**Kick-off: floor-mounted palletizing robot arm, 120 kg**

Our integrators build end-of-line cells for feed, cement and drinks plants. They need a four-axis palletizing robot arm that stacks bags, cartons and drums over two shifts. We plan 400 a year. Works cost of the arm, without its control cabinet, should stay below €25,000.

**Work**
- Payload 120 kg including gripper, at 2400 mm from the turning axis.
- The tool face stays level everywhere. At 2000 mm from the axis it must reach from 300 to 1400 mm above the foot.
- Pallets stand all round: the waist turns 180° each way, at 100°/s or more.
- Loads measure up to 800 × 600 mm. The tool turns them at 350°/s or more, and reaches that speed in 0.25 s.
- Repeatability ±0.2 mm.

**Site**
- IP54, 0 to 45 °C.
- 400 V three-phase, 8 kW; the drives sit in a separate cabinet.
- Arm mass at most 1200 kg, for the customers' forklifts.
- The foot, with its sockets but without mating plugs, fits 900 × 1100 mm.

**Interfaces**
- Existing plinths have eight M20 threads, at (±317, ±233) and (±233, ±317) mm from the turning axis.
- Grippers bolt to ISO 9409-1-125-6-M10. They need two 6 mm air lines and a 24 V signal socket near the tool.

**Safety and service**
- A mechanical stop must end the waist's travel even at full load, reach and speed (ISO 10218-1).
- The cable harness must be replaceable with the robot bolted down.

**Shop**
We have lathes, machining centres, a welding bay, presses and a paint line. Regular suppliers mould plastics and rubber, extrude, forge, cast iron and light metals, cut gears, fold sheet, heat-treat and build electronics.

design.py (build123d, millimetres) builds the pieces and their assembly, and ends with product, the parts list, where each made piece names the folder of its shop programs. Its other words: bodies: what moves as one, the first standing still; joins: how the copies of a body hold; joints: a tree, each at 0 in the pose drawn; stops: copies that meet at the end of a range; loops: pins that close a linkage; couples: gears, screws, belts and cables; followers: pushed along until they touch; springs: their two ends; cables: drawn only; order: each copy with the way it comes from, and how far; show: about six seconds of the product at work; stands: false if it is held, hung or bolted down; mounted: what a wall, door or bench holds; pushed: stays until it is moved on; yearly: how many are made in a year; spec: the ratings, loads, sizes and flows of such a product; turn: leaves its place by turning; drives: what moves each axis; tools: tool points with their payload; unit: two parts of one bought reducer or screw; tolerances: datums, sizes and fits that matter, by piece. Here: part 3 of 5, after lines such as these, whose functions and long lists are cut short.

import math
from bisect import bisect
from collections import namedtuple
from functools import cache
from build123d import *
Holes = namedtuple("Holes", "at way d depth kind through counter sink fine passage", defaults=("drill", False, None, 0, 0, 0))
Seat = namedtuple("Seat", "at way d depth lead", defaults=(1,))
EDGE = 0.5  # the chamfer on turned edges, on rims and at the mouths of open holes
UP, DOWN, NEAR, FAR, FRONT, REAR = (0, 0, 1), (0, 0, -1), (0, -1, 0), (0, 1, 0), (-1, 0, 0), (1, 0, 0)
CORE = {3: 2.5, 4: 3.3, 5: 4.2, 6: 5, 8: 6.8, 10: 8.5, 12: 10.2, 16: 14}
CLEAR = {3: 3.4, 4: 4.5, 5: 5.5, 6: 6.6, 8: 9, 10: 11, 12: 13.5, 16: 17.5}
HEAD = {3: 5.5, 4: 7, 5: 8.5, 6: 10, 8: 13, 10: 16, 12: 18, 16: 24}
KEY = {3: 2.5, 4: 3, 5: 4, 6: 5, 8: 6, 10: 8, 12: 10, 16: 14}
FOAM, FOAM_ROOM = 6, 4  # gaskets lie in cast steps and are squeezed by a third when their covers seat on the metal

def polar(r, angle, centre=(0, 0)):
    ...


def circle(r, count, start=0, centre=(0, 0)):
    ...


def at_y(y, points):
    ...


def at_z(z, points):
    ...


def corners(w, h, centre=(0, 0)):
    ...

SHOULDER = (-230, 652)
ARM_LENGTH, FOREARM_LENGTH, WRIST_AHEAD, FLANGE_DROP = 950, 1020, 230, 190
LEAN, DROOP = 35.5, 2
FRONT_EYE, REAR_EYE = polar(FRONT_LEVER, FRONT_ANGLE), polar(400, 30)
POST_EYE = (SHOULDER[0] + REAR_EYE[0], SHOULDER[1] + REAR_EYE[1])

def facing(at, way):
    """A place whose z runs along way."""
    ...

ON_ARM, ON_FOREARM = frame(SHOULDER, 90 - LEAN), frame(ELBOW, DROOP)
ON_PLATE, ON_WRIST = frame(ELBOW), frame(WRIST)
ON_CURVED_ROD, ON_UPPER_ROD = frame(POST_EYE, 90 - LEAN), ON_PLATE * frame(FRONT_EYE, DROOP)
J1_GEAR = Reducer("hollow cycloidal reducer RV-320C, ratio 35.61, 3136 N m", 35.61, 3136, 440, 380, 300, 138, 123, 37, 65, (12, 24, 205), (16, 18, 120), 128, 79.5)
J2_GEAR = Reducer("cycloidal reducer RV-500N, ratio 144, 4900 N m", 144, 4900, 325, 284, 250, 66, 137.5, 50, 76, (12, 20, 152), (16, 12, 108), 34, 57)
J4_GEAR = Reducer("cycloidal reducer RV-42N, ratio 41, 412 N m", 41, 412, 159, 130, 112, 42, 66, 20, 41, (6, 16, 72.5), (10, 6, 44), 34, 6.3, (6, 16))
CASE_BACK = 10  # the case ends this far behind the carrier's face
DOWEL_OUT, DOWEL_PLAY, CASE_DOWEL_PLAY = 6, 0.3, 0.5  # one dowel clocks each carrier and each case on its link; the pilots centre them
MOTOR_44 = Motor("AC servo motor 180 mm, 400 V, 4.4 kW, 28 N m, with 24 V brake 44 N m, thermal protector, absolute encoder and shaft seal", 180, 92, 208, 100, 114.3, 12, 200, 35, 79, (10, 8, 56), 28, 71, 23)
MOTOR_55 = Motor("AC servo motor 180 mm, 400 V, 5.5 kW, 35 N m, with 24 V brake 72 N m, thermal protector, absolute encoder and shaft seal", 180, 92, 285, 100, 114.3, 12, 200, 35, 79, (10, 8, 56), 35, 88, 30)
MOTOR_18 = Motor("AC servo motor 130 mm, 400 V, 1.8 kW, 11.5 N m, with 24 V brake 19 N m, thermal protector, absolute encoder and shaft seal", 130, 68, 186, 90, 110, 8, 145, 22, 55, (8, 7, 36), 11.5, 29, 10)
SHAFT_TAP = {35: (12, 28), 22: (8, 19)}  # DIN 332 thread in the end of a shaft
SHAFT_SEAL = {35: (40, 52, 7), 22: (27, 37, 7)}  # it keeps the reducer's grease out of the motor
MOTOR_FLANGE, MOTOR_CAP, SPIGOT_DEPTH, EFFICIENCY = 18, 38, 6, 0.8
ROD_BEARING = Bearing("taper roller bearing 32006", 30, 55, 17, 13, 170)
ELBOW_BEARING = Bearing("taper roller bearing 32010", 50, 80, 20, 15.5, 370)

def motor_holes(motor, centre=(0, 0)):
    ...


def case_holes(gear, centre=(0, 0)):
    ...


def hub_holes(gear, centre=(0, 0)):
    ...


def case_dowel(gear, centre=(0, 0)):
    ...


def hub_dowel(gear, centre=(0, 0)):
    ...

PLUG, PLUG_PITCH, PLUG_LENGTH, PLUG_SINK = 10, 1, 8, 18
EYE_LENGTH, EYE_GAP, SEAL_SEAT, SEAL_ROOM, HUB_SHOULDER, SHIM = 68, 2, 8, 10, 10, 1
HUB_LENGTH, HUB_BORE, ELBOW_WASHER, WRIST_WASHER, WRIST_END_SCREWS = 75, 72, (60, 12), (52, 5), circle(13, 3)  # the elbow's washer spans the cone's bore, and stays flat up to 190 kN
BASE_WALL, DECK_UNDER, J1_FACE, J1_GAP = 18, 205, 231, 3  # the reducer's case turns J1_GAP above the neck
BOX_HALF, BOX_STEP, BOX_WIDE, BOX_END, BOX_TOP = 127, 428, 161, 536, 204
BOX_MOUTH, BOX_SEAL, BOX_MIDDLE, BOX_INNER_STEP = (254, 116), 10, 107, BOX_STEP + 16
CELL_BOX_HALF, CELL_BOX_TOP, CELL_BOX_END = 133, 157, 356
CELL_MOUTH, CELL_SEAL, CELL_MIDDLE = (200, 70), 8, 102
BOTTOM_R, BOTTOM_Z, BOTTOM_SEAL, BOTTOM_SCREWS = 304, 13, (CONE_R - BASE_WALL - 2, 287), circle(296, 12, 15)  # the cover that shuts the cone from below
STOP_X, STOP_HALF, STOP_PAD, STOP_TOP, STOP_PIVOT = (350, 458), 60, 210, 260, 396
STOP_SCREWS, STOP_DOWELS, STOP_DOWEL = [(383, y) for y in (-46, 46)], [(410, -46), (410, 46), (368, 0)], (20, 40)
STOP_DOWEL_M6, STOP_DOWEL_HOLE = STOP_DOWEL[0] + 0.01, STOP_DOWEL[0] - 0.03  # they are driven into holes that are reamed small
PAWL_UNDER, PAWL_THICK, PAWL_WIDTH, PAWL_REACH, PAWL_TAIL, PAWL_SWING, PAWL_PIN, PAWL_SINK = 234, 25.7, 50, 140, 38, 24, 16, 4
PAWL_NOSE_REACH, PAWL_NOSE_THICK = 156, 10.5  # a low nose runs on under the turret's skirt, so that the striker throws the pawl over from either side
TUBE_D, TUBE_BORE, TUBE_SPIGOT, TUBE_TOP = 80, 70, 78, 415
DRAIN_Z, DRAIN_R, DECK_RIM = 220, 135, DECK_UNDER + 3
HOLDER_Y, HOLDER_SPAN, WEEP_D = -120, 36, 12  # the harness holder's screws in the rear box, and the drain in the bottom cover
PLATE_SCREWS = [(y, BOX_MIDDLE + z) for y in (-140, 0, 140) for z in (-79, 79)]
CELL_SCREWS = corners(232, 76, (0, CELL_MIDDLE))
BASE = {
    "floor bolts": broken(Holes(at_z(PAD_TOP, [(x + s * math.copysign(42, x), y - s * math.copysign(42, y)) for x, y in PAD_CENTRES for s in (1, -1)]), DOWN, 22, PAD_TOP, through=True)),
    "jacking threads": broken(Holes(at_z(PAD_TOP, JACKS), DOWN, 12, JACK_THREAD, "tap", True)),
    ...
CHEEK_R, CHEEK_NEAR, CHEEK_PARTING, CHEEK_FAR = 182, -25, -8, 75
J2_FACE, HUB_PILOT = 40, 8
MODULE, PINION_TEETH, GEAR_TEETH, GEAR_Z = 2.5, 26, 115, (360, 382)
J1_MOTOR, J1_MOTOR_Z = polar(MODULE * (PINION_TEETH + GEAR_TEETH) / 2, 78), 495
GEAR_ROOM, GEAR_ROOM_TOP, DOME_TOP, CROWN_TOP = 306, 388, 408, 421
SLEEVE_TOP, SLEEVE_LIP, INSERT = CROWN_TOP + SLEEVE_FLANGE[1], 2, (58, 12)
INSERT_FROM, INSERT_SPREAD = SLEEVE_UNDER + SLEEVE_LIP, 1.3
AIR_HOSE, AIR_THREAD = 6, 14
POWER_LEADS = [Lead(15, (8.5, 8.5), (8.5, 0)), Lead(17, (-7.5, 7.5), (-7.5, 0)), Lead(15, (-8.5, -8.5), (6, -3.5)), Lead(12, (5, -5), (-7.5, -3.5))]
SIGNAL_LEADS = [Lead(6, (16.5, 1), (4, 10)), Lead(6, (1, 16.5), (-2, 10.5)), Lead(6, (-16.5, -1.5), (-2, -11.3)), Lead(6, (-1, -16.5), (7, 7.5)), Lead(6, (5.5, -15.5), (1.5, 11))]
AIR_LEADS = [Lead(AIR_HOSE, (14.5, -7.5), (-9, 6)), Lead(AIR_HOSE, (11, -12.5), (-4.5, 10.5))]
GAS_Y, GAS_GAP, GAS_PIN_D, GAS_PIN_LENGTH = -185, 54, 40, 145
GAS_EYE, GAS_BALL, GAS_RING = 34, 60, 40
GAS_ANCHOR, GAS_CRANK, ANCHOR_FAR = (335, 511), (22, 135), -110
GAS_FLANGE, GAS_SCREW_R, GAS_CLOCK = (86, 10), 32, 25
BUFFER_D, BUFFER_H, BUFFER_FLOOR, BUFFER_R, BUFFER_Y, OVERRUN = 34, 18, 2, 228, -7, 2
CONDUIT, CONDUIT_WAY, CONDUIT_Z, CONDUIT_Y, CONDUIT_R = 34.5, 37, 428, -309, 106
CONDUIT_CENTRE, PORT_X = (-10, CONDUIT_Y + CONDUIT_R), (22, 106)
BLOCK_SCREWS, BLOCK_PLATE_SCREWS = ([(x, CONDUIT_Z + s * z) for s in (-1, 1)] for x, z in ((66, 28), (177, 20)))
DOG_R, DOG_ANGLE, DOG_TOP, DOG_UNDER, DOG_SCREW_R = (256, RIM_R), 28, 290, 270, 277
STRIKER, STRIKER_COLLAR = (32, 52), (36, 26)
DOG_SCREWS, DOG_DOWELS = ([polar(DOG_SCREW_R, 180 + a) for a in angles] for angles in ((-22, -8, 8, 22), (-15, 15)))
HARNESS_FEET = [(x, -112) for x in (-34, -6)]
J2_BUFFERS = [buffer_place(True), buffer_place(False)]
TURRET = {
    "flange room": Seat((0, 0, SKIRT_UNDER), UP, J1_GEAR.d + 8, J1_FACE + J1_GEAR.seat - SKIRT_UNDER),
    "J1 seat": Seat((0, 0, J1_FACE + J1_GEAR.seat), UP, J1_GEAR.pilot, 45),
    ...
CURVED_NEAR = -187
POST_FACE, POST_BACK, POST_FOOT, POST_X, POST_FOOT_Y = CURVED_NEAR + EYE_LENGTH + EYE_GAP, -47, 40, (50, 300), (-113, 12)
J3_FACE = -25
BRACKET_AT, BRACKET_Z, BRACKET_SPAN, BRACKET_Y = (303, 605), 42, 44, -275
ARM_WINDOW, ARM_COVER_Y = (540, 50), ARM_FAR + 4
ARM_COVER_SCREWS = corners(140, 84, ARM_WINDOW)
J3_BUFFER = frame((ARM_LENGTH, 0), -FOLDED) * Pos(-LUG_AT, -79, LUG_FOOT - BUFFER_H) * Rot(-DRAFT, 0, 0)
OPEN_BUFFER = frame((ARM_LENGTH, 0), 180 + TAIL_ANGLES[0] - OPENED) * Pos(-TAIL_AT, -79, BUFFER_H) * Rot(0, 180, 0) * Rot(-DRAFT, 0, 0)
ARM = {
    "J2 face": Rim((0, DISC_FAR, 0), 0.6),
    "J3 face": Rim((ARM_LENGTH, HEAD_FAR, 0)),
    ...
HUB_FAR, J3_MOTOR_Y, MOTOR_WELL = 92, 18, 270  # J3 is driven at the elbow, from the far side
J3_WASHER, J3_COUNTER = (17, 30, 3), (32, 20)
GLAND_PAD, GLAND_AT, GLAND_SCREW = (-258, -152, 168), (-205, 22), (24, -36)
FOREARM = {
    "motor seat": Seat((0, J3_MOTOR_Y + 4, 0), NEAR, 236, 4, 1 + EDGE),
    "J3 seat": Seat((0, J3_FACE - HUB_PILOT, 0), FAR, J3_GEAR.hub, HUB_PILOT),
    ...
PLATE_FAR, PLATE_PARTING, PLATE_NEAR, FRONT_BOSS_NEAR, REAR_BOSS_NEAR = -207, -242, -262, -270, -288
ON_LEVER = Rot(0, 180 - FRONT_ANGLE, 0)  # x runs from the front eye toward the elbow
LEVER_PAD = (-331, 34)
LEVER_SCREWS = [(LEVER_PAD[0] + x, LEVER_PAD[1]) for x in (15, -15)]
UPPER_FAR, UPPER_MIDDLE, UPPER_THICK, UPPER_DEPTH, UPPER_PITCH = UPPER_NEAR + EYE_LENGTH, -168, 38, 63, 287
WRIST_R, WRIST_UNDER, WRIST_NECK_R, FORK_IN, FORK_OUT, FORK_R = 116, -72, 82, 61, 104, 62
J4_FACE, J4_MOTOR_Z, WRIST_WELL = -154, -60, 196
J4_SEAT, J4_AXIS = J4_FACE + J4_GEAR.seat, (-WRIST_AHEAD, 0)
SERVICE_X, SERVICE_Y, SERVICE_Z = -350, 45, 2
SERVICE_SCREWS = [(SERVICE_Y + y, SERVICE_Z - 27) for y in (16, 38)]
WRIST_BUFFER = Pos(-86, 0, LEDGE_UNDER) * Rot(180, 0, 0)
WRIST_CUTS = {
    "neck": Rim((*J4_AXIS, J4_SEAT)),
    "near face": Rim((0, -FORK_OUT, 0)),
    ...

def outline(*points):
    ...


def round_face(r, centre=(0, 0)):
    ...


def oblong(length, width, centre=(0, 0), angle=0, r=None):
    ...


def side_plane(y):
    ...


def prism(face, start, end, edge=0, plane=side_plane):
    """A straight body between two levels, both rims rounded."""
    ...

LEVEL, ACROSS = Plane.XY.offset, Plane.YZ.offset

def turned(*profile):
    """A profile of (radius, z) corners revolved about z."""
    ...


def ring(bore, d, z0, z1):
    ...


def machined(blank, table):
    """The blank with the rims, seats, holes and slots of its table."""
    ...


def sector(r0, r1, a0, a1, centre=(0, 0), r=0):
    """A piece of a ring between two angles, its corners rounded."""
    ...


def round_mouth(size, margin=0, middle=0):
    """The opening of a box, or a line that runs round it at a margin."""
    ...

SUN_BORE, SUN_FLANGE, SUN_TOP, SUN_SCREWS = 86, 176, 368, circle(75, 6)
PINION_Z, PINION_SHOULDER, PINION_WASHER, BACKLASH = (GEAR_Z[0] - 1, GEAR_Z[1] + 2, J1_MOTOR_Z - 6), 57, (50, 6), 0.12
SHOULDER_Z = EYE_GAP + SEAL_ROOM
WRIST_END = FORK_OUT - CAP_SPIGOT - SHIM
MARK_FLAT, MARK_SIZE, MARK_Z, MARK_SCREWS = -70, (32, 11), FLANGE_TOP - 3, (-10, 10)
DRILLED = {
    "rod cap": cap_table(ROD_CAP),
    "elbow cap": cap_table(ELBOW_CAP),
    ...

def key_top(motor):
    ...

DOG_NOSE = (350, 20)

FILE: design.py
DOG = {
    "screws": Holes(at_z(DOG_TOP, DOG_SCREWS), DOWN, CLEAR[8], DOG_TOP - DOG_UNDER, through=True),
    "dowels": Holes(at_z(DOG_TOP, DOG_DOWELS), DOWN, STOP_DOWEL_HOLE, DOG_TOP - DOG_UNDER, "ream", True),
    "striker": Seat((-DOG_SCREW_R, 0, DOG_TOP), DOWN, STRIKER[0], DOG_TOP - DOG_UNDER, EDGE),
    "nose": Holes([(10 - DOG_NOSE[0], 0, DOG_UNDER)], UP, 8, 12, "tap"),
}


def dog_outline():
    tip, half = -DOG_NOSE[0], DOG_NOSE[1]
    with BuildSketch() as sketch:
        add(sector(*DOG_R, 180 - DOG_ANGLE, 180 + DOG_ANGLE))
        add(outline((-DOG_SCREW_R, half), (tip + 8, half), (tip, half - 8), (tip, 8 - half), (tip + 8, -half), (-DOG_SCREW_R, -half)))
        fillet(sketch.vertices(), 4)
    return sketch.sketch.face()


def make_dog():
    with BuildPart() as part:
        extrude(LEVEL(DOG_UNDER) * dog_outline(), DOG_TOP - DOG_UNDER, UP)
    return machined(part.part, DOG)


STOP = {
    "screws": Holes(at_z(STOP_TOP, STOP_SCREWS), DOWN, CLEAR[12], STOP_TOP - STOP_PAD, through=True, counter=(20, 17)),
    "dowels": Holes(at_z(STOP_TOP, STOP_DOWELS), DOWN, STOP_DOWEL_HOLE, STOP_TOP - STOP_PAD, "ream", True),
    "pivot seat": Seat((STOP_PIVOT, 0, PAWL_UNDER), DOWN, PAWL_PIN, PAWL_SINK, EDGE),
    "pivot": Holes([(STOP_PIVOT, 0, PAWL_UNDER - PAWL_SINK)], DOWN, 12, PAWL_UNDER - PAWL_SINK - STOP_PAD, "tap", True),
}
STOP_SLOPE, STOP_CHAMFER = 33, 8


def stop_flank(x):
    """Half the pocket's width."""
    angle = math.radians(PAWL_SWING)
    return (PAWL_WIDTH / 2 + 0.05) / math.cos(angle) + abs(STOP_PIVOT - x) * math.tan(angle)


def stop_pocket():
    """The two fans in which the pawl and its tail swing."""
    front, back = STOP_X[0] - 24, STOP_X[1] + 14
    return outline(*[(x, s * stop_flank(x)) for s in (-1, 1) for x in (front, STOP_PIVOT, back)[::-s]])


def make_stop_block():
    with BuildPart() as part:
        with BuildSketch(side_plane(STOP_HALF)):
            Polygon((STOP_X[0], STOP_PAD), (STOP_X[1], STOP_PAD), (STOP_X[1] - (STOP_TOP - STOP_PAD) * math.tan(math.radians(STOP_SLOPE)), STOP_TOP), (STOP_X[0], STOP_TOP), align=None)
        extrude(amount=2 * STOP_HALF)
        chamfer(part.edges().filter_by(Axis.Z), STOP_CHAMFER)
        extrude(LEVEL(PAWL_UNDER) * stop_pocket(), STOP_TOP - PAWL_UNDER, UP, mode=Mode.SUBTRACT)
    return machined(part.part, STOP)


PAWL = {"pivot": Holes([(0, 0, PAWL_THICK)], DOWN, PAWL_PIN + 0.5, PAWL_THICK, through=True)}  # its play leaves the load to the cheeks


def pawl_outline(reach):
    return oblong(reach + PAWL_TAIL, PAWL_WIDTH, ((PAWL_TAIL - reach) / 2, 0), r=4)


def make_stop_pawl():
    with BuildPart() as part:
        extrude(pawl_outline(PAWL_REACH), PAWL_THICK, UP)
        extrude(pawl_outline(PAWL_NOSE_REACH), PAWL_NOSE_THICK, UP)
    return machined(part.part, PAWL)


# The J4 zero block hangs on the two front screws of the reducer's case, and its tick stands over that of the plate on the flange
ZERO_FRONT, ZERO_HALF, ZERO_HEIGHT, ZERO_WEB, ZERO_TICK = -81, 22, 14, 5, (2, 6)
ZERO_SCREWS = case_holes(J4_GEAR)[7:9]
ZERO_BLOCK = {"screws": Holes(at_z(0, ZERO_SCREWS), UP, CLEAR[6], ZERO_HEIGHT, through=True, counter=(11, ZERO_HEIGHT - ZERO_WEB))}


def zero_block_outline():
    with BuildSketch() as sketch:
        add(outline((ZERO_FRONT, -ZERO_HALF), (-50, -ZERO_HALF), (-50, ZERO_HALF), (ZERO_FRONT, ZERO_HALF)))
        Circle(J4_GEAR.pilot / 2 + 0.3, mode=Mode.SUBTRACT)
        fillet(sketch.vertices(), 1.5)
    return sketch.sketch.face()


def make_zero_block():
    with BuildPart() as part:
        extrude(zero_block_outline(), ZERO_HEIGHT, UP)
        with Locations((ZERO_FRONT, 0)):
            Cylinder(ZERO_TICK[0] / 2, ZERO_TICK[1], align=(Align.CENTER, Align.CENTER, Align.MIN), mode=Mode.SUBTRACT)
    return machined(part.part, ZERO_BLOCK)


BLOCK_X, BLOCK_STEP, BLOCK_HIGH, BLOCK_LOW, BLOCK_THICK, BLOCK_PLATE_END = (-16, 88), 44, 72, 60, 46, 190
BLOCK_BACK, BLOCK_CHANNEL, BLOCK_DEEP, CONDUIT_GROMMET = CONDUIT_Y + BLOCK_THICK / 2, (4, 84), 42, (40, 16)
BLOCK_MOUTH = CONDUIT + 0.5  # the bore is open toward the turret, so that the block goes over the laid conduit
BLOCK = {
    "conduit": Seat((BLOCK_X[0], CONDUIT_Y, CONDUIT_Z), REAR, CONDUIT_WAY, BLOCK_CHANNEL[0] + CONDUIT_WAY / 2 - BLOCK_X[0], 0),
    "grommet": Seat((BLOCK_X[0], CONDUIT_Y, CONDUIT_Z), REAR, *CONDUIT_GROMMET),
    "screws": Holes(at_y(BLOCK_BACK - BLOCK_THICK, BLOCK_SCREWS), FAR, CLEAR[5], BLOCK_THICK, through=True, counter=(9.5, 7)),
}


def block_channel():
    """The room for the conduit's bend, open toward the turret."""
    return oblong(BLOCK_CHANNEL[1] - BLOCK_CHANNEL[0], CONDUIT_WAY + 1, (sum(BLOCK_CHANNEL) / 2, CONDUIT_Z), r=12)


def block_outline():
    edge = [(BLOCK_X[0], BLOCK_LOW), (BLOCK_STEP, BLOCK_LOW), (BLOCK_STEP, BLOCK_HIGH), (BLOCK_X[1], BLOCK_HIGH)]
    return outline(*[(x, CONDUIT_Z + s * h / 2) for s in (-1, 1) for x, h in edge[::-s]])


def make_conduit_block():
    with BuildPart() as part:
        extrude(side_plane(BLOCK_BACK) * block_outline(), BLOCK_THICK, NEAR)
        extrude(side_plane(BLOCK_BACK) * block_channel(), BLOCK_DEEP, NEAR, mode=Mode.SUBTRACT)
        extrude(side_plane(BLOCK_BACK) * outline(*corners(80, BLOCK_MOUTH, (BLOCK_X[0], CONDUIT_Z))), BLOCK_THICK / 2, NEAR, mode=Mode.SUBTRACT)
    return machined(part.part, BLOCK)


# ================================================================ sheet metal and gaskets
SHEET, PANEL, K_FACTOR = 3, 4, 0.38
BENDS = {t: math.pi / 2 * (t + K_FACTOR * t) for t in (SHEET, PANEL)}  # a right-angled bend takes this much of the flat; its inner radius is one thickness
BEND = BENDS[SHEET]
# cut: (centre, d) holes and cut-out faces; folds: (from, to, angle), and what lies left of that line is folded; taps, clinch: threads, and holes for clinch fasteners, which are drilled
Flat = namedtuple("Flat", "edge thick cut folds taps clinch", defaults=((), (), ()))


def flat_face(flat):
    with BuildSketch() as sketch:
        add(flat.edge)
        for hole in flat.cut:
            add(round_face(hole[1] / 2, hole[0]) if isinstance(hole, tuple) else hole, mode=Mode.SUBTRACT)
    return sketch.sketch.face()


def fold_move(flat, k=0):
    """A fold's axis, the plane at which it begins, and where it takes what lies beyond it."""
    a, b, angle, thick = Vector(*flat.folds[k][0]), Vector(*flat.folds[k][1]), flat.folds[k][2], flat.thick
    line = (b - a).normalized()
    left = Vector(0, 0, 1).cross(line)
    start = a - left * (BENDS[thick] / 2)
    axis = Axis(start + Vector(0, 0, 2 * thick if angle > 0 else -thick), line if angle > 0 else -line)
    return axis, Plane(start, z_dir=left), Pos(axis.position) * Location((0, 0, 0), tuple(axis.direction), 90) * Pos(-axis.position - left * BENDS[thick])


def folded(flat):
    with BuildPart() as part:
        extrude(flat_face(flat), flat.thick, UP)
        for centre, d in (*flat.taps, *flat.clinch):
            add(Pos(*centre) * ring(0, d, -1, flat.thick + 1), mode=Mode.SUBTRACT)
        for k in range(len(flat.folds)):
            axis, start, move = fold_move(flat, k)
            leaf = part.part.split(start.offset(BENDS[flat.thick]), Keep.TOP)
            split(bisect_by=start, keep=Keep.BOTTOM)
            revolve([f for f in part.faces().filter_by(GeomType.PLANE) if abs(start.to_local_coords(f.center()).Z) < 1e-4], axis, 90)
            add(move * leaf)
    return part.part


def notched(x0, x1, half, count):
    """Both edges of a tongue for cable ties, from x0 out to x1 and back."""
    marks = [x0 + (x1 - x0) * (k + 0.7) / count for k in range(count)]
    way = math.copysign(2, x1 - x0)
    edge = [p for x in marks for p in ((x - way, half), (x - way, half - 3.5), (x + way, half - 3.5), (x + way, half))] + [(x1, half, 2)]
    return edge + [(p[0], -p[1], *p[2:]) for p in edge[::-1]]


CLAMP_SPAN, CLAMP_HEIGHT, CLAMP_FOOT, CLAMP_AT, CLAMP_TURN = 58, 26, 10, (54, -16), -16
LEVER_FOLD, LEVER_CLAMP, LEVER_TURN = 88, 38, 25
GLAND_FOLD, GLAND_TILT, GLAND_WALL, GLAND_THREAD = 50, -20, -19, 40
GLAND_HOLE, GLAND_MOUTH = BEND / 2 + 38, 30  # the leads slide into the fitting's hole from its open side
CONNECTOR_AT, CONNECTOR_SCREWS, AIR_AT, EARTH_AT = [(-45, z) for z in (-36, 36)], corners(130, 32), [(85, 34), (85, 0)], (85, -36)
BOARD, BOARD_THICK, BOARD_POSTS, BOARD_STAND, BOARD_PLUG = (160, 54), 1.6, corners(150, 44), 8, (58, 0)
CELL_HOLDERS, HOLDER_PEGS, PEG_D = [(0, 11), (0, -11)], [(-2.75, -6), (-49.23, 6)], 2.64  # Keystone 2460, from its plus pin
SHELF_FITTINGS = [(-34, 26, 20), (-34, 66, AIR_THREAD), (-34, 98, AIR_THREAD)]  # x, distance from the bend, thread
# The harness bracket lies round the turret's crown. It clamps the conduit's end, and its upright leaf the leads of J1 and J2
CONDUIT_ENTRY = 25  # the angle at which the conduit's bend begins
CONDUIT_BEND = polar(CONDUIT_R, CONDUIT_ENTRY, CONDUIT_CENTRE)
FLOOR_CLAMP = polar(70, CONDUIT_ENTRY + 90, CONDUIT_BEND)
FLOOR_STUDS, LEAF_Y, LEAF_X, LEAF_TOP, LEAF_CLIPS = circle(CLAMP_SPAN / 2, 2, CONDUIT_ENTRY, FLOOR_CLAMP), 34, (64, 180), 460, [(x, 428) for x in (97, 127)]
# The harness holder is screwed into the rear box, through the connectors' opening. Its bend begins HOLDER_BEND beside its screws, and its clip sits at (reach, height)
HOLDER_BEND, HOLDER_CLIP = 16, (110, -16)
HOLDER_LEAF = HOLDER_BEND + BENDS[PANEL]


def gland_point(u, v):
    """A point of the gland bracket's flat: u along its slanted fold, v beyond the fold's middle."""
    return polar(v, GLAND_TILT + 90, polar(u, GLAND_TILT, (0, GLAND_FOLD)))


LOW_FOLD, SERVICE_FOLD = (2 * t - BENDS[t] / 2 for t in (SHEET, PANEL))
SHELF_HOLES = [((x, BENDS[PANEL] - 2 * PANEL + s), d + 0.5) for x, s, d in SHELF_FITTINGS]
LEAF_FOLD = LEAF_Y - PANEL + BENDS[PANEL] / 2

def leaf_point(x, z, *radius):
    """A point of the harness bracket's upright leaf, in the flat."""
    return x, LEAF_FOLD + BENDS[PANEL] / 2 + z - DOME_TOP - 2 * PANEL, *radius


FLATS = {
    "arm bracket": Flat(outline((-16, 34, 8), (-20, 12, 3), *notched(-20, -78, 12, 3), (-20, -12, 3), (-16, -34, 8), (14, -34, 20), (32, -52, 8), (84, -62, 5), (110, 12, 5), (22, 34, 20)), SHEET,
                        [*[((0, s * BRACKET_SPAN / 2), CLEAR[8]) for s in (1, -1)], *[(p, CLEAR[5]) for p in circle(CLAMP_SPAN / 2, 2, CLAMP_TURN + 90, CLAMP_AT)]]),
    "lever bracket": Flat(outline((-33, 16, 5), (33, 16, 5), (33, LEVER_FOLD + BEND + 76, 5), (-33, LEVER_FOLD + BEND + 76, 5),
                                  *[(x, LEVER_FOLD + BEND + LEVER_CLAMP + y, *r) for x, y, *r in ((-33, 10, 3), *notched(-33, -64, 10, 1), (-33, -10, 3))]), SHEET,
                          [*[((x - LEVER_PAD[0], z), CLEAR[8]) for x, z in LEVER_SCREWS], *[(p, CLEAR[5]) for p in circle(CLAMP_SPAN / 2, 2, 90 - LEVER_TURN, (0, LEVER_FOLD + BEND + LEVER_CLAMP))]],
                          [((-33, LEVER_FOLD + BEND / 2), (33, LEVER_FOLD + BEND / 2), -90)]),
    "gland bracket": Flat(outline((-42, -22, 4), (42, -22, 4), (42, 10, 4), (*gland_point(30, -10), 4), (*gland_point(30, 70), 8), (*gland_point(-30, 70), 8), (*gland_point(-30, -10), 4), (-42, 10, 4)), SHEET,
                          [(gland_point(0, GLAND_HOLE), GLAND_THREAD + 0.5), outline(*[gland_point(*p) for p in corners(GLAND_MOUTH, 40, (0, GLAND_HOLE + 20))]),
                           *[((s * GLAND_SCREW[0], 4 * SHEET - BEND + GLAND_SCREW[1] - GLAND_WALL), CLEAR[6]) for s in (-1, 1)]],
                          [(gland_point(-30, 0), gland_point(30, 0), -90), ((42, LOW_FOLD), (-42, LOW_FOLD), 90)]),
    "harness bracket": Flat(outline((86, -20, 40), (70, -56, 40), (20, -90, 40), (-46, -98, 6), (-46, -126, 6), (40, -132, 20), (114, -100, 12), (114, -14, 8), (156, 0, 8), leaf_point(156, 424, 2), leaf_point(LEAF_X[1], 424, 4),
                                    leaf_point(LEAF_X[1], LEAF_TOP, 8), leaf_point(LEAF_X[0], LEAF_TOP, 8), leaf_point(LEAF_X[0], 430, 4), leaf_point(86, 430, 2)), PANEL,
                            [*[(p, CLEAR[6]) for p in HARNESS_FEET], *[(leaf_point(*p), CLEAR[6]) for p in LEAF_CLIPS]], [((86, LEAF_FOLD), (156, LEAF_FOLD), 90)], clinch=[(p, 5) for p in FLOOR_STUDS]),
    "harness holder": Flat(outline((-8, -28, 4), (HOLDER_LEAF + HOLDER_CLIP[0] + 12, -28, 6), (HOLDER_LEAF + HOLDER_CLIP[0] + 12, 4, 6), (HOLDER_LEAF + 24, 28, 10), (-8, 28, 4)), PANEL,
                           [*[((0, s * HOLDER_SPAN / 2), CLEAR[6]) for s in (-1, 1)], ((HOLDER_LEAF + HOLDER_CLIP[0], HOLDER_CLIP[1]), CLEAR[6])],
                           [((HOLDER_BEND + BENDS[PANEL] / 2, 28), (HOLDER_BEND + BENDS[PANEL] / 2, -28), -90)]),
    "conduit plate": Flat(oblong(BLOCK_PLATE_END - BLOCK_X[0] - 10, BLOCK_HIGH - 2, ((BLOCK_PLATE_END + BLOCK_X[0] + 10) / 2, CONDUIT_Z), r=6), SHEET,
                          [oblong(70, CONDUIT_WAY + 2, (BLOCK_X[1] - 37, CONDUIT_Z), r=12), *[(p, CLEAR[5]) for p in BLOCK_SCREWS], *[(p, CLEAR[8]) for p in BLOCK_PLATE_SCREWS]]),
    "zero plate": Flat(outline(*[(*p, 1) for p in corners(*MARK_SIZE)[1:]], (MARK_SIZE[0] / 2, MARK_SIZE[1] / 2, 1), (1.5, MARK_SIZE[1] / 2), (0, MARK_SIZE[1] / 2 - 2, 0.3), (-1.5, MARK_SIZE[1] / 2)), SHEET,
                       [((y, 0), CLEAR[3]) for y in MARK_SCREWS]),
    "service bracket": Flat(outline((-62, 118, 5), (-62, -50), *[(-51 - v[1], v[0], *v[2:]) for v in notched(-50, -148, 11, 3)], (-40, -48, 3), (50, -48, 4), (50, -13, 4), (-11, -13, 2), (-11, 118, 5)), PANEL,
                            [*SHELF_HOLES, *[((BENDS[PANEL] - 3 * PANEL + y - SERVICE_Y, z - SERVICE_Z), CLEAR[6]) for y, z in SERVICE_SCREWS]],
                            [((-62, -SERVICE_FOLD), (-11, -SERVICE_FOLD), -90), ((-SERVICE_FOLD, -13), (-SERVICE_FOLD, -48), -90)]),
    "connector plate": Flat(oblong(300, 182, r=10), PANEL, [*[((y, z - BOX_MIDDLE), CLEAR[6]) for y, z in PLATE_SCREWS], *[oblong(112, 35, c, r=3) for c in CONNECTOR_AT], *[(c, AIR_THREAD + 0.5) for c in AIR_AT]],
                            taps=[((c[0] + x, c[1] + y), 4) for c in CONNECTOR_AT for x, y in CONNECTOR_SCREWS], clinch=[(EARTH_AT, 6)]),
    "connector gasket": Flat(round_mouth(BOX_MOUTH, BOX_SEAL), FOAM, [round_mouth(BOX_MOUTH)]),
    "battery cover": Flat(oblong(252, 96, r=8), SHEET, [((x, z - CELL_MIDDLE), CLEAR[6]) for x, z in CELL_SCREWS], clinch=[(p, 4.2) for p in BOARD_POSTS]),
    "battery gasket": Flat(round_mouth(CELL_MOUTH, CELL_SEAL), FOAM, [round_mouth(CELL_MOUTH)]),
    "bottom cover": Flat(round_face(BOTTOM_R), SHEET, [*[(p, CLEAR[6]) for p in BOTTOM_SCREWS], ((0, 0), WEEP_D)]),
    "arm cover": Flat(oblong(160, 104, r=14), SHEET, [((x - ARM_WINDOW[0], z - ARM_WINDOW[1]), CLEAR[6]) for x, z in ARM_COVER_SCREWS]),
}


def make_arm_bracket():
    return folded(FLATS["arm bracket"])


def make_lever_bracket():
    return folded(FLATS["lever bracket"])


def make_gland_bracket():
    return folded(FLATS["gland bracket"])


def make_harness_bracket():
    return folded(FLATS["harness bracket"])


def make_harness_holder():
    return folded(FLATS["harness holder"])


def make_conduit_plate():
    return folded(FLATS["conduit plate"])


def make_zero_plate():
    return folded(FLATS["zero plate"])


def make_service_bracket():
    return folded(FLATS["service bracket"])


def make_connector_plate():
    return folded(FLATS["connector plate"])


def make_connector_gasket():
    return folded(FLATS["connector gasket"])


def make_battery_cover():
    return folded(FLATS["battery cover"])


def make_battery_gasket():
    return folded(FLATS["battery gasket"])


def make_bottom_cover():
    return folded(FLATS["bottom cover"])


def make_arm_cover():
    return folded(FLATS["arm cover"])


def make_battery_board():
    """Two lithium cells behind fuses and diodes keep the encoders' turn counts."""
    with BuildPart() as part:
        with BuildSketch():
            Rectangle(*BOARD)
            with Locations(*BOARD_POSTS):
                Circle(1.6, mode=Mode.SUBTRACT)
            with Locations(*CELL_HOLDERS), Locations(*HOLDER_PEGS):
                Circle(PEG_D / 2, mode=Mode.SUBTRACT)
        extrude(amount=BOARD_THICK)
    return part.part


# ================================================================ bought units
def pierced(body, *tools):
    with BuildPart() as part:
        add(body)
        add([t for group in tools for t in group], clean=False, mode=Mode.SUBTRACT)
    return part.part


def bores(points, d, z0, z1):
    tool = ring(0, d, z0, z1)
    return [Pos(*p) * tool for p in points]


INPUT_SINK, J4_INPUT = 13, J4_MOTOR_Z - J4_FACE - MOTOR_18.out - 7  # where the screws of the input gears bear


def hub_thread(gear):
    return 16 if gear is J4_GEAR else 28


def keyway(motor, z0, z1):
    return prism(outline((0, -motor.key[0] / 2 - 0.01), (key_top(motor) + 0.3, -motor.key[0] / 2 - 0.01), (key_top(motor) + 0.3, motor.key[0] / 2 + 0.01), (0, motor.key[0] / 2 + 0.01)), z0, z1, 0, LEVEL)


@cache
def reducer(gear):
    """Case, carrier, main bearing, cycloid disc, crankshaft with its spur gear, oil seal, O-ring and input gear."""
    at = lambda share: round(share * gear.length)
    hub, pilot, bore = gear.hub / 2, gear.pilot / 2, gear.bore / 2
    journal, inside = round(0.84 * hub), round(hub + 0.45 * (pilot - hub))
    crank_r, pin = (bore + journal) / 2, round(0.5 * (journal - bore))
    cranks, pillars, groove, loose = circle(crank_r, 3, 90), circle(crank_r, 3, 30), gear.seat + 5, gear.dowel[0] + DOWEL_PLAY
    case = turned((inside, CASE_BACK), (pilot - 0.02, CASE_BACK), (pilot - 0.02, gear.face), (gear.d / 2, gear.face, 1), (gear.d / 2, gear.seat, 1), (pilot - 0.02, gear.seat), (pilot - 0.02, groove), (pilot - 1.6, groove),
                  (pilot - 1.6, groove + 2.7), (pilot - 0.02, groove + 2.7), (pilot - 0.02, at(0.85), 1), (inside, at(0.85)), (inside, at(0.71)), (journal + 4, at(0.71)), (journal + 4, at(0.42)), (inside, at(0.42)))
    with BuildPart() as carrier:
        add(turned((bore, 0), (hub - 0.02, 0, 0.5), (hub - 0.02, at(0.3) - 0.1), (journal, at(0.3) - 0.1), (journal, at(0.42)), (bore, at(0.42))))
        add(ring(gear.bore, 2 * journal, at(0.71), at(0.85)))
        add(bores(pillars, 1.3 * pin, at(0.42), at(0.71)))
    parts = {
        "case": pierced(case, bores(case_holes(gear), max(7, CLEAR[gear.case_screws[0]]), gear.face - 1, gear.seat + 1), bores(case_dowel(gear), gear.dowel[0] + CASE_DOWEL_PLAY, gear.seat - DOWEL_OUT - 1, gear.seat + 1)),
        "carrier": pierced(carrier.part, bores(hub_holes(gear), gear.hub_screws[0], -1, hub_thread(gear)), bores(hub_dowel(gear), loose, -1, DOWEL_OUT + 1), bores(cranks, pin, at(0.3) + 1, gear.length),
                           bores([(-DRAIN_R, 0)] * (gear is J1_GEAR), CORE[PLUG], -1, at(0.3))),
        "bearing": ring(2 * journal + 0.1, 2 * inside, 0, at(0.42) - at(0.3)),
        "disc": pierced(ring(gear.bore + 2, 2 * journal + 7.6, 0, at(0.12)), bores(pillars, 1.3 * pin + 2, -1, 40), bores(cranks, pin, -1, 40)),
        "crank": turned((0, at(0.3) + 1), (pin / 2, at(0.3) + 1), (pin / 2, at(0.88)), (crank_r - gear.sun / 2 - 0.2, at(0.88)), (crank_r - gear.sun / 2 - 0.2, gear.length), (0, gear.length)),
        "seal": ring(gear.hub, 2 * inside, 11, at(0.27)),
        "O-ring": Pos(0, 0, groove + 1.35) * Solid.make_torus(pilot - 0.6, 1),
        "places": {"bearing": [Pos(0, 0, at(s)) for s in (0.3, 0.71)], "disc": [Pos(0, 0, at(s)) for s in (0.44, 0.57)], "crank": [Pos(*p) for p in cranks]},
    }
    if gear is J1_GEAR:
        top = SUN_TOP - J1_FACE
        sun = turned((SUN_BORE / 2, at(0.73)), (50, at(0.73)), (50, at(0.87)), (gear.sun / 2, at(0.87)), (gear.sun / 2, top - 12), (SUN_FLANGE / 2, top - 12), (SUN_FLANGE / 2, top), (SUN_BORE / 2, top))
        parts["input"], parts["input bearing"] = pierced(sun, bores(SUN_SCREWS, 8, top - 13, top + 1)), ring(100.1, gear.bore, at(0.73), at(0.84))
    elif gear is J4_GEAR:
        face = J4_MOTOR_Z - J4_FACE
        parts["input"] = pierced(ring(CLEAR[8], gear.sun, J4_INPUT, face - 6), [ring(0, MOTOR_18.shaft + 0.02, J4_INPUT + 6, face), keyway(MOTOR_18, J4_INPUT + 6, face)])
    else:
        face = J2_FACE - CHEEK_FAR if gear is J2_GEAR else J3_FACE - J3_MOTOR_Y
        end, shaft = face + MOTOR_44.out + 1, MOTOR_44.shaft / 2 + 0.01
        body = turned((shaft, face + 6), (28, face + 6), (28, end + 6), (gear.sun / 2, end + 14), (gear.sun / 2, gear.length), (10, gear.length), (10, gear.length - INPUT_SINK),
                      (CLEAR[12] / 2, gear.length - INPUT_SINK), (CLEAR[12] / 2, end), (shaft, end))
        parts["input"] = pierced(body, [keyway(MOTOR_44, face, end)])
    return parts


def sockets(motor):
    """The mouths of a motor's power and encoder sockets, with z pointing out."""
    way = FAR if motor is MOTOR_18 else REAR
    return facing((way[0] * (motor.frame / 2 + 8), way[1] * (motor.frame / 2 + 8), 26 - motor.length), way), facing((motor.cap / 2 + 22, 0, -motor.length - 15), REAR)


POWER_PLUG, J4_PLUG, SIGNAL_PLUG = (40, 46, 90, 1.5), (23, 30, 46, 1), (17, 23, 40, 1)  # thread, grip, length, pitch


def plug_sizes(motor):
    return J4_PLUG if motor is MOTOR_18 else POWER_PLUG, SIGNAL_PLUG


@cache
def servo(motor):
    """Housing, stator, rotor with shaft, bearing, brake, encoder, key, shaft seal and O-ring."""
    at = lambda share: -round(share * motor.length)
    bore, gap, journal, race = motor.frame / 2 - 12, round(0.28 * motor.frame), motor.shaft / 2 + 2.5, motor.shaft + 5
    back, groove, seal = -motor.length - MOTOR_CAP, motor.spigot / 2 + 2, SHAFT_SEAL[motor.shaft]
    with BuildPart() as housing:
        with BuildSketch():
            Rectangle(motor.frame, motor.frame)
            Circle(motor.circle / 2 + 1.15 * motor.thread, mode=Mode.INTERSECT)
            with Locations(*motor_holes(motor)):
                Circle(CLEAR[motor.thread] / 2, mode=Mode.SUBTRACT)
        extrude(amount=-MOTOR_FLANGE)
        with BuildSketch(LEVEL(-MOTOR_FLANGE)):
            Circle(motor.frame / 2 - 4)
            RectangleRounded(motor.frame, motor.flat, 3)
            RectangleRounded(motor.flat, motor.frame, 3)
        extrude(amount=MOTOR_FLANGE - motor.length)
        add([turned((0, 0), (motor.spigot / 2 - 0.02, 0), (motor.spigot / 2 - 0.02, 4, 0.5), (0, 4)), turned((0, back), (motor.cap / 2, back, 6), (motor.cap / 2, -motor.length), (0, -motor.length))])
        add([place * ring(0, plug[0], -26, 10) for place, plug in zip(sockets(motor), plug_sizes(motor))])
        add(turned((0, 5), (seal[1] / 2, 5), (seal[1] / 2, 4 - seal[2]), (journal + 1, 4 - seal[2]), (journal + 1, -4), (race, -4), (race, -22), (bore, -22), (bore, at(0.66)), (race, at(0.66)), (race, at(0.66) - 18), (bore - 8, at(0.66) - 18),
                   (bore - 8, 6 - motor.length), (motor.cap / 2 - 4, 6 - motor.length), (motor.cap / 2 - 4, back + 4), (0, back + 4)), mode=Mode.SUBTRACT)
        add(ring(2 * groove, 2 * groove + 5.4, -1.55, 1), mode=Mode.SUBTRACT)
    key = prism(oblong(motor.key[1], motor.key[0], (key_top(motor) - motor.key[1] / 2, 0), r=0.3), motor.out - 6 - motor.key[2], motor.out - 6, 0, LEVEL)
    rotor = turned((0, back + 12), (6, back + 12), (6, -motor.length + 4), (journal, -motor.length + 4), (journal, at(0.66) + 0.1), (journal + 5, at(0.66) + 0.1), (journal + 5, at(0.58)), (gap - 0.7, at(0.58)), (gap - 0.7, -40),
                   (journal + 5, -40), (journal + 5, -22.1), (journal, -22.1), (journal, 6), (motor.shaft / 2, 6), (motor.shaft / 2, motor.out, 1), (0, motor.out))
    return {
        "housing": housing.part,
        "stator": turned((gap, -40), (gap + 5, -40), (gap + 5, -26, 5), (bore - 5, -26, 5), (bore - 5, -40), (bore, -40), (bore, at(0.58)), (bore - 5, at(0.58)), (bore - 5, at(0.58) - 12, 5), (gap + 5, at(0.58) - 12, 5),
                         (gap + 5, at(0.58)), (gap, at(0.58))),
        "rotor": pierced(rotor, [key, ring(0, SHAFT_TAP[motor.shaft][0], motor.out - SHAFT_TAP[motor.shaft][1], motor.out + 1)]),
        "bearing": ring(2 * journal + 0.06, 2 * race, 0, 18),
        "brake": ring(2 * journal + 0.4, 2 * bore - 16, 6 - motor.length, at(0.66) - 22),
        "encoder": ring(12.2, motor.cap - 8, back + 10, -motor.length),
        "key": key,
        "seal": Pos(0, 0, 4 - seal[2]) * lip_seal(*seal),
        "O-ring": Pos(0, 0, -0.55) * Solid.make_torus(groove + 1.3, 1),
        "places": {"bearing": [Pos(0, 0, -22), Pos(0, 0, at(0.66) - 18)]},
    }


@cache
def taper_bearing(b):
    """Cup and cone with rollers; the cup's back face is z = 0."""
    small, large = b.d / 2 - 5.5, b.d / 2 - 2
    cone = turned((b.bore / 2, 0), (b.bore / 2 + 4, 0), (b.bore / 2 + 4, 1), (small - 0.05 + (large - small) / b.cup, 1), (large - 0.05, b.cup), (large - 2, b.width - 1), (b.bore / 2 + 5, b.width - 1), (b.bore / 2 + 5, b.width), (b.bore / 2, b.width))
    return turned((small, 0), (b.d / 2, 0, 1), (b.d / 2, b.cup), (large, b.cup)), cone


def ball_bearing(bore, d, width):
    """The inner ring with its balls as one bead, and the outer ring with its groove."""
    mid, low, high = (bore + d) / 4, 0.25 * width, 0.75 * width
    inner = turned((bore / 2, 0), (mid - 2, 0), (mid - 2, low), (mid + 3.5, low), (mid + 3.5, high), (mid - 2, high), (mid - 2, width), (bore / 2, width))
    return inner, pierced(ring(2 * mid + 4, d, 0, width), [ring(0, 2 * mid + 7.1, low - 0.03, high + 0.03)])


@cache
def lip_seal(bore, d, width):
    return turned((bore / 2, 0.6 * width), (bore / 2 + 1.5, 0), (d / 2, 0), (d / 2, width), (d / 2 - 1.5, width), (d / 2 - 1.5, 1.5), (bore / 2 + 2.5, 1.5), (bore / 2 + 2, 0.85 * width), (bore / 2, 0.85 * width))


def with_socket(body, key, top, depth):
    with BuildPart() as part:
        add(body)
        with BuildSketch(LEVEL(top)):
            RegularPolygon(key / 2, 6, major_radius=False)
        extrude(amount=-depth, mode=Mode.SUBTRACT)
    return part.part


@cache
def cap_screw(d, length):
    """ISO 4762."""
    r, head = d / 2, HEAD[d] / 2
    return with_socket(turned((0, -length), (r - 0.5, -length), (r, 0.5 - length), (r, 0), (head, 0), (head, 0.9 * d), (head - 0.09 * d, d), (0, d)), KEY[d], d, 0.55 * d)


@cache
def button_screw(d, length):
    """ISO 7380."""
    r, head, high = d / 2, 0.875 * d, 0.55 * d
    return with_socket(turned((0, -length), (r - 0.6, -length), (r, 0.6 - length), (r, 0), (head, 0), (head, 0.15 * high), (0.9 * head, 0.4 * high), (0.42 * head, high), (0, high)), 0.625 * d, high, 0.6 * high)


@cache
def taper_plug():
    """DIN 906."""
    return with_socket(turned((0, -PLUG_LENGTH), (PLUG / 2 - 0.6, -PLUG_LENGTH), (PLUG / 2, 0.6 - PLUG_LENGTH), (PLUG / 2, 0), (0, 0)), 5, 0, 4)


@cache
def dowel(d, length):
    """ISO 2338 and ISO 8734."""
    return turned((0, 0), (0.4 * d, 0), (d / 2, d / 10), (d / 2, length - d / 10), (0.4 * d, length), (0, length))


def stud(d, length):
    """A self-clinching stud."""
    return turned((0, 0), (d / 2, 0), (d / 2, length - d / 10), (0.4 * d, length), (0, length))


def collar_plug():
    return with_socket(turned((0, -6), (2.5, -6), (3, -5.5), (3, 0), (6.5, 0), (6.5, 2, 0.5), (0, 2)), 3, 2, 3)


@cache
def buffer():
    return turned((4.5, 0), (BUFFER_D / 2, 0), (BUFFER_D / 2, BUFFER_H, 6), (7.5, BUFFER_H), (7.5, BUFFER_FLOOR), (4.5, BUFFER_FLOOR))


@cache
def plug(size):
    socket, grip, length, _ = size
    return turned((socket / 2, 0), (grip / 2, 0), (grip / 2, 0.45 * length), (grip / 2 - 3, 0.5 * length), (grip / 2 - 3, length, 2), (0, length), (0, 10), (socket / 2, 10))


def hexagon(flats, z0, z1):
    return prism(outline(*circle(flats / math.sqrt(3), 6)), z0, z1, 0, LEVEL)


@cache
def bulkhead(thread, bore, above, below):
    """A fitting that is screwed through a panel: its shoulder lies on z = 0."""
    with BuildPart() as part:
        add([hexagon(thread + 6, 0, 7), ring(0, thread + 4, 7, above), ring(0, thread, -below, 0)])
        if bore:
            add(ring(0, bore, -below, above), mode=Mode.SUBTRACT)
    return part.part


@cache
def lock_nut(thread):
    return pierced(hexagon(thread + 6, -5, 0), [ring(0, thread, -6, 1)])


@cache
def stop_nut(d):
    """ISO 7040."""
    flats, high, collar, top = {5: (8, 4.7, 7.5, 6.2), 6: (10, 5.2, 9.4, 7)}[d]
    with BuildPart() as part:
        add([hexagon(flats, 0, high), turned((0, high), (collar / 2, high), (collar / 2 - 0.6, top), (0, top))])
        add(ring(0, d, -1, top + 1), mode=Mode.SUBTRACT)
    return part.part


LUG, CLIP_FOOT = 1.5, 2
# bore, screw, and the loop's middle beside the screw and above the foot
Clip = namedtuple("Clip", "bore screw loop")
CLIP, LEAD_CLIP, TRUNK_CLIP = Clip(32, 8, (30, 19.5)), Clip(33, 6, (27, 20)), Clip(40, 6, (31, 23.5))


@cache
def earth_lug():
    """The lead runs along x."""
    with BuildPart() as part:
        add([ring(0, 12, 0, LUG), prism(oblong(12, 6, (9, 0), r=1), 0, LUG, 0, LEVEL), prism(round_face(3.2, (0, 3.5)), 12, 24, 0, ACROSS)])
        add(ring(0, 6.4, -1, 3), mode=Mode.SUBTRACT)
    return part.part


@cache
def cable_clip(clip):
    """The leads run along x."""
    with BuildPart() as part:
        add([prism(oblong(20, clip.loop[0] + clip.screw + 4, (0, (clip.loop[0] - clip.screw) / 2), r=3), 0, CLIP_FOOT, 0, LEVEL), prism(round_face(clip.bore / 2 + 3, clip.loop), -9, 9, 0, ACROSS)])
        add([prism(round_face(clip.bore / 2, clip.loop), -11, 11, 0, ACROSS), ring(0, CLEAR[clip.screw], -1, 4)], mode=Mode.SUBTRACT)
    return part.part


@cache
def conduit_clamp():
    """The conduit runs along x."""
    with BuildPart() as part:
        add(prism(oblong(28, CLAMP_SPAN + 14, r=4), 0, CLAMP_FOOT, 0, LEVEL))
        add(prism(round_face(23.5, (0, CLAMP_HEIGHT)), -16, 16, 2, ACROSS))
        add([prism(round_face(25, (0, CLAMP_HEIGHT)), x, x + 4, 0, ACROSS) for x in (-11, 7)])
        add([prism(round_face(CONDUIT / 2 + 0.3, (0, CLAMP_HEIGHT)), -20, 20, 0, ACROSS), *bores(circle(CLAMP_SPAN / 2, 2, 90), CLEAR[5], -1, 12)], mode=Mode.SUBTRACT)
    return part.part


@cache
def heavy_connector():
    """Bulkhead housing of size 24B with its frame of modules, and a locking lever at each end."""
    with BuildPart() as part:
        add([prism(oblong(140, 43, r=4), 0, 4, 0, LEVEL), prism(oblong(120, 43, r=5), 4, 29, 0, LEVEL), prism(oblong(110, 34, r=3), -18, 0, 0, LEVEL)])
        for s in (-1, 1):
            arm = outline((s * 42, 12, 4), (s * 52, 6, 4), (s * 86, 44, 4), (s * 76, 52, 4))
            add([prism(arm, -24, -21), prism(arm, 21, 24), prism(round_face(4, (s * 77.5, 44)), -22, 22)])
        add([prism(oblong(111, 35, r=3), 16, 30, 0, LEVEL), *bores(CONNECTOR_SCREWS, CLEAR[4], -1, 5)], mode=Mode.SUBTRACT)
    return part.part


SQUEEZE = 0.4  # by which a rubber grommet is larger than its hole


def trunk_grommet():
    """The leads bend over its trumpet, whose rim covers the lower mouth of the cable tube."""
    r = TUBE_BORE / 2 + 1  # its wall is squeezed by 1
    return turned((r - 8, -8, 9), (r + 4, -8, 2), (r + 4, 0), (r, 0), (r, 24), (r - 8, 24, 3))


def spread(lead):
    return [INSERT_SPREAD * v for v in lead.trunk]


def sealing_insert():
    """Each lead is laid into its own hole through a slit."""
    return pierced(ring(0, INSERT[0] + 2, 0, INSERT[1]), *[bores([spread(lead)], lead.d, -1, INSERT[1] + 1) for lead in (*POWER_LEADS, *SIGNAL_LEADS, *AIR_LEADS)])


def weep_plug():
    """It lets water and breath out of the base, and its lip shuts against splash from below."""
    r = WEEP_D / 2 + 0.5
    return turned((2.5, -2), (r + 3, -2, 1), (r + 3, 0), (r, 0), (r, SHEET), (2.5, SHEET))


def pawl_screw():
    """ISO 7379; z = 0 on the pocket's floor."""
    r, top = PAWL_PIN / 2 - 0.02, STOP_TOP - PAWL_UNDER
    return with_socket(turned((0, -PAWL_SINK - 18), (6, -PAWL_SINK - 18), (6, -PAWL_SINK), (r, -PAWL_SINK), (r, top), (12, top), (12, top + 11, 1), (0, top + 11)), 8, top + 11, 6)


GAS_PIN = polar(math.hypot(*GAS_CRANK), 90 - LEAN + math.degrees(math.atan2(GAS_CRANK[1], GAS_CRANK[0])), SHOULDER)
GAS_LENGTH, GAS_ANGLE = math.dist(GAS_PIN, GAS_ANCHOR), math.degrees(math.atan2(GAS_ANCHOR[1] - GAS_PIN[1], GAS_ANCHOR[0] - GAS_PIN[0]))
GAS_D, GAS_BODY, GAS_ROD, GAS_STROKE, BELLOWS_FOLDS = 102, 426, 50, (-120, 25), 9


def gas_spring():
    """Cylinder, rod and bellows along z, from the eye on the arm."""
    eye = lambda z: prism(round_face(44, (0, z)), -GAS_EYE / 2, GAS_EYE / 2, 3)
    hole = lambda z: [Pos(0, 0, z) * Rot(90, 0, 0) * Solid.make_sphere(GAS_BALL / 2 + 0.02)]
    r, rod, piston, collar = GAS_D / 2, GAS_ROD / 2, (295, 320), GAS_LENGTH - 52
    with BuildPart() as cylinder:
        add(turned((0, 36), (16, 36), (24, 48), (24, 56), (r, 66, 6), (r, GAS_BODY - 24), (r - 2, GAS_BODY - 22), (r - 2, GAS_BODY - 19), (r + 1, GAS_BODY - 17), (r + 1, GAS_BODY, 3), (rod + 0.05, GAS_BODY),
                   (rod + 0.05, piston[1] + GAS_STROKE[1]), (40.05, piston[1] + GAS_STROKE[1]), (40.05, piston[0] + GAS_STROKE[0]), (30, piston[0] + GAS_STROKE[0]), (30, 80), (0, 80)))
        add(eye(0))
    with BuildPart() as ram:
        add(turned((0, piston[0]), (40, piston[0]), (40, piston[1]), (rod, piston[1]), (rod, collar), (36, collar), (36, collar + 6), (22, collar + 6), (16, GAS_LENGTH - 36), (0, GAS_LENGTH - 36)))
        add(eye(GAS_LENGTH))
    step = (collar - GAS_BODY - 16) / (2 * BELLOWS_FOLDS)
    folds = [(47 if k % 2 else 38, GAS_BODY + 8 + k * step) for k in range(2 * BELLOWS_FOLDS + 1)]
    bellows = turned((44, GAS_BODY), (44, GAS_BODY + 2), *folds, (35, collar), (rod, collar), (rod, collar - 4), *[(x - 2, z) for x, z in folds[::-1]], (41, GAS_BODY))
    return pierced(cylinder.part, hole(0)), pierced(ram.part, hole(GAS_LENGTH)), bellows


def eye_ball():
    with BuildPart() as part:
        Sphere(GAS_BALL / 2)
        add(ring(GAS_PIN_D, 2 * GAS_BALL, -GAS_RING / 2, GAS_RING / 2), mode=Mode.INTERSECT)
    return part.part


# ================================================================ where everything sits
def mount(at, z, x):
    return Location(Plane(at, x_dir=x, z_dir=z))


def heads(holes, stand, place=Pos()):
    """Places of screws whose heads bear `stand` short of the holes' mouths."""
    way = Vector(holes.way)
    return [place * facing(Vector(at) - way * stand, tuple(-way)) for at in holes.at]


def within(places, inner):
    return [p * q for p in places for q in inner]


AT_J1, AT_J2 = Pos(0, 0, J1_FACE), mount((SHOULDER[0], J2_FACE, SHOULDER[1]), NEAR, REAR)
AT_J3, AT_J4 = ON_FOREARM * mount((0, J3_FACE, 0), NEAR, REAR), ON_WRIST * Pos(*J4_AXIS, J4_FACE)
J2_CASE, J3_CASE = ON_ARM * mount((0, J2_FACE, 0), NEAR, REAR), ON_ARM * mount((ARM_LENGTH, J3_FACE, 0), NEAR, REAR)
AT_M1, AT_M2 = mount((*J1_MOTOR, J1_MOTOR_Z), DOWN, FAR), mount((SHOULDER[0], CHEEK_FAR, SHOULDER[1]), NEAR, REAR)
AT_M3, AT_M4 = ON_FOREARM * mount((0, J3_MOTOR_Y, 0), NEAR, FRONT), ON_WRIST * mount((*J4_AXIS, J4_MOTOR_Z), DOWN, FRONT)
MESH = math.degrees(math.atan2(J1_MOTOR[1], J1_MOTOR[0]))
AT_GEAR, AT_PINION = Rot(0, 0, MESH + 180 / GEAR_TEETH), Pos(*J1_MOTOR) * Rot(0, 0, MESH + 180)
AT_ROTOR1 = AT_PINION * mount((0, 0, J1_MOTOR_Z), DOWN, REAR)
AT_FLANGE = ON_WRIST * Pos(*J4_AXIS, -FLANGE_DROP)
# the four rod pivots: z = 0 on the boss's face, z toward the eye
PIVOTS = {
    "Post": Pos() * mount((POST_EYE[0], POST_FACE, POST_EYE[1]), NEAR, (math.cos(math.radians(90 - LEAN)), 0, math.sin(math.radians(90 - LEAN)))),
    "Rear": ON_CURVED_ROD * mount((ARM_LENGTH, CURVED_NEAR - EYE_GAP, 0), FAR, REAR),
    "Front": ON_UPPER_ROD * mount((0, PLATE_FAR, 0), FAR, REAR),
    "Horn": ON_WRIST * mount((FRONT_EYE[0], UPPER_FAR, FRONT_EYE[1]), FAR, REAR),
}
PINS, AT_ELBOW = list(PIVOTS.values()), ON_PLATE * mount((0, PLATE_FAR + EYE_GAP, 0), NEAR, REAR)
AT_STUB = ON_ARM * mount((ARM_LENGTH, PLATE_FAR + EYE_GAP, 0), NEAR, REAR)
FLIP = Rot(180, 0, 0)
ROD_PAIR, ELBOW_PAIR = ([Pos(0, 0, SHOULDER_Z + b.width) * FLIP, Pos(0, 0, SHOULDER_Z + b.width + HUB_SHOULDER)] for b in (ROD_BEARING, ELBOW_BEARING))
ROD_CAPS, AT_ELBOW_CAP = within(PINS, [Pos(0, 0, EYE_GAP + EYE_LENGTH)]), AT_ELBOW * Pos(0, 0, EYE_GAP + HUB_LENGTH)
WRIST_SIDES = [ON_WRIST * mount((0, 0, 0), way, REAR) for way in (NEAR, FAR)]
WRIST_CAPS = within(WRIST_SIDES, [Pos(0, 0, FORK_OUT)])
WRIST_CUPS = within(WRIST_SIDES, [Pos(0, 0, WRIST_END)])
AT_WRIST_WASHER = WRIST_SIDES[0] * Pos(0, 0, -WRIST_END - WRIST_WASHER[1])
AT_GAS = mount((GAS_PIN[0], GAS_Y, GAS_PIN[1]), (math.cos(math.radians(GAS_ANGLE)), 0, math.sin(math.radians(GAS_ANGLE))), (math.sin(math.radians(GAS_ANGLE)), 0, -math.cos(math.radians(GAS_ANGLE))))
GAS_PINS = [ON_ARM * mount(ARM["gas pin"].at[0], FAR, REAR) * Rot(0, 0, -GAS_CLOCK), mount(TURRET["gas pin"].at[0], NEAR, REAR)]
GAS_EYES = [mount((x, GAS_Y, z), FAR, REAR) for x, z in (GAS_PIN, GAS_ANCHOR)]
EYE_SPACERS = within(GAS_EYES, [side * Pos(0, 0, GAS_RING / 2) for side in (Pos(), FLIP)])
BUFFERS = [*J2_BUFFERS, ON_ARM * J3_BUFFER, ON_ARM * OPEN_BUFFER, ON_WRIST * WRIST_BUFFER]

ARM_BRACKETS = [ON_ARM * mount((BRACKET_AT[0], BRACKET_Y - SHEET, BRACKET_Z), FAR, FRONT), ON_ARM * mount((BRACKET_AT[1], BRACKET_Y, BRACKET_Z), NEAR, REAR)]
AT_LEVER = ON_PLATE * ON_LEVER * mount((LEVER_PAD[0], FRONT_BOSS_NEAR, 0), NEAR, REAR)
CLAMPS = [ARM_BRACKETS[0] * Pos(*CLAMP_AT) * Rot(0, 0, CLAMP_TURN + 180) * FLIP, ARM_BRACKETS[1] * Pos(*CLAMP_AT, SHEET) * Rot(0, 0, CLAMP_TURN),
          AT_LEVER * mount((0, LEVER_FOLD + 2 * SHEET, -SHEET - LEVER_CLAMP), FAR, FRONT) * Rot(0, 0, -LEVER_TURN)]
CLAMP_BOLTS = within(CLAMPS, [Pos(*p) for p in circle(CLAMP_SPAN / 2, 2, 90)])
CLIPS = [ON_FOREARM * mount(FOREARM["far pad"].at[0], FAR, FRONT), ON_WRIST * mount(WRIST_CUTS["clip"].at[0], FAR, REAR)]
AT_HOLDER = mount((BOX_INNER_STEP, HOLDER_Y, BOX_MIDDLE), REAR, FAR)
AT_TRUNK_CLIP = AT_HOLDER * fold_move(FLATS["harness holder"])[2] * Pos(HOLDER_LEAF + HOLDER_CLIP[0], HOLDER_CLIP[1], PANEL)
LEAD_CLIPS = [mount((x, LEAF_Y + PANEL, z), FAR, FRONT) for x, z in LEAF_CLIPS]
AT_FLOOR_CLAMP = Pos(*FLOOR_CLAMP, DOME_TOP + PANEL) * Rot(0, 0, CONDUIT_ENTRY - 90)
AT_GLAND_BRACKET = ON_FOREARM * mount((GLAND_AT[0], GLAND_WALL, GLAND_PAD[2]), NEAR, REAR)
AT_GLAND = AT_GLAND_BRACKET * fold_move(FLATS["gland bracket"])[2] * Pos(*gland_point(0, GLAND_HOLE), SHEET)
AT_SERVICE = ON_WRIST * mount((SERVICE_X, SERVICE_Y, SERVICE_Z), NEAR, REAR)
FITTINGS = [AT_SERVICE * fold_move(FLATS["service bracket"])[2] * Pos(*at, PANEL) for at, _ in SHELF_HOLES]
AT_PANEL, AT_CELLS = mount((BOX_END, 0, BOX_MIDDLE), REAR, FAR), mount((0, CELL_BOX_END, CELL_MIDDLE), FAR, REAR)
AT_BOARD = AT_CELLS * FLIP * Pos(0, 0, BOARD_STAND - SHEET)
CONNECTORS, AIR_INLETS = ([AT_PANEL * Pos(*c, PANEL) for c in group] for group in (CONNECTOR_AT, AIR_AT))
LUGS = [mount(BASE["earth"].at[0], REAR, DOWN), AT_PANEL * Pos(*EARTH_AT) * Rot(0, 180, 0)]
AT_ZERO_BLOCK, AT_ZERO_PLATE = AT_J4 * Pos(0, 0, J4_GEAR.face - ZERO_HEIGHT), AT_FLANGE * mount((MARK_FLAT, 0, MARK_Z), FRONT, NEAR)
REDUCER_DOWELS = [*heads(BASE["reducer dowel"], 0), *heads(TURRET["J1 dowel"], 0), *heads(TURRET["J2 dowel"], 0), *heads(ARM["J2 dowel"], 0, ON_ARM), *heads(ARM["J3 dowel"], 0, ON_ARM), *heads(FOREARM["J3 dowel"], 0, ON_FOREARM)]
J4_DOWELS = [*heads(WRIST_CUTS["J4 dowel"], 0, ON_WRIST), *heads(DRILLED["tool flange"]["reducer dowel"], 0, AT_FLANGE)]
J3_WASHERS = heads(FOREARM["J3 screws"], -J3_COUNTER[1], ON_FOREARM)
J4_CASE_SCREWS = heads(WRIST_CUTS["J4 screws"], J4_GEAR.seat - J4_GEAR.face, ON_WRIST)
MOTORS = ((AT_M1, MOTOR_44), (AT_M2, MOTOR_55), (AT_M3, MOTOR_44), (AT_M4, MOTOR_18))
POWER_PLUGS, ENCODER_PLUGS = ([place * sockets(motor)[k] for place, motor in MOTORS] for k in (0, 1))

# name: (thread, length, places). All but the button heads are of class 12.9. Those with "thread lock" in their names are set with it.
SCREWS = {
    "J1 carrier screw": (16, 50, heads(BASE["reducer screws"], 0)),
    "J1 case screw": (12, 50, heads(TURRET["J1 screws"], J1_GEAR.seat - J1_GEAR.face)),
    "Centre gear thread lock screw": (8, 16, heads(DRILLED["centre gear"]["screws"], -9, AT_GEAR)),
    "J1 motor screw": (12, 35, heads(TURRET["J1 motor"], MOTOR_FLANGE)),
    "J2 carrier screw": (16, 40, heads(TURRET["J2 screws"], -17)),
    "J2 case screw": (12, 50, heads(ARM["J2 screws"], J2_GEAR.seat - J2_GEAR.face, ON_ARM)),
    "J2 motor screw": (12, 35, heads(TURRET["J2 motor"], MOTOR_FLANGE)),
    "J1 input thread lock screw": (12, 80, [AT_PINION * Pos(0, 0, PINION_Z[0] - PINION_WASHER[1]) * FLIP]),
    "J2 input screw": (12, 100, [AT_J2 * Pos(0, 0, J2_GEAR.length - INPUT_SINK)]),
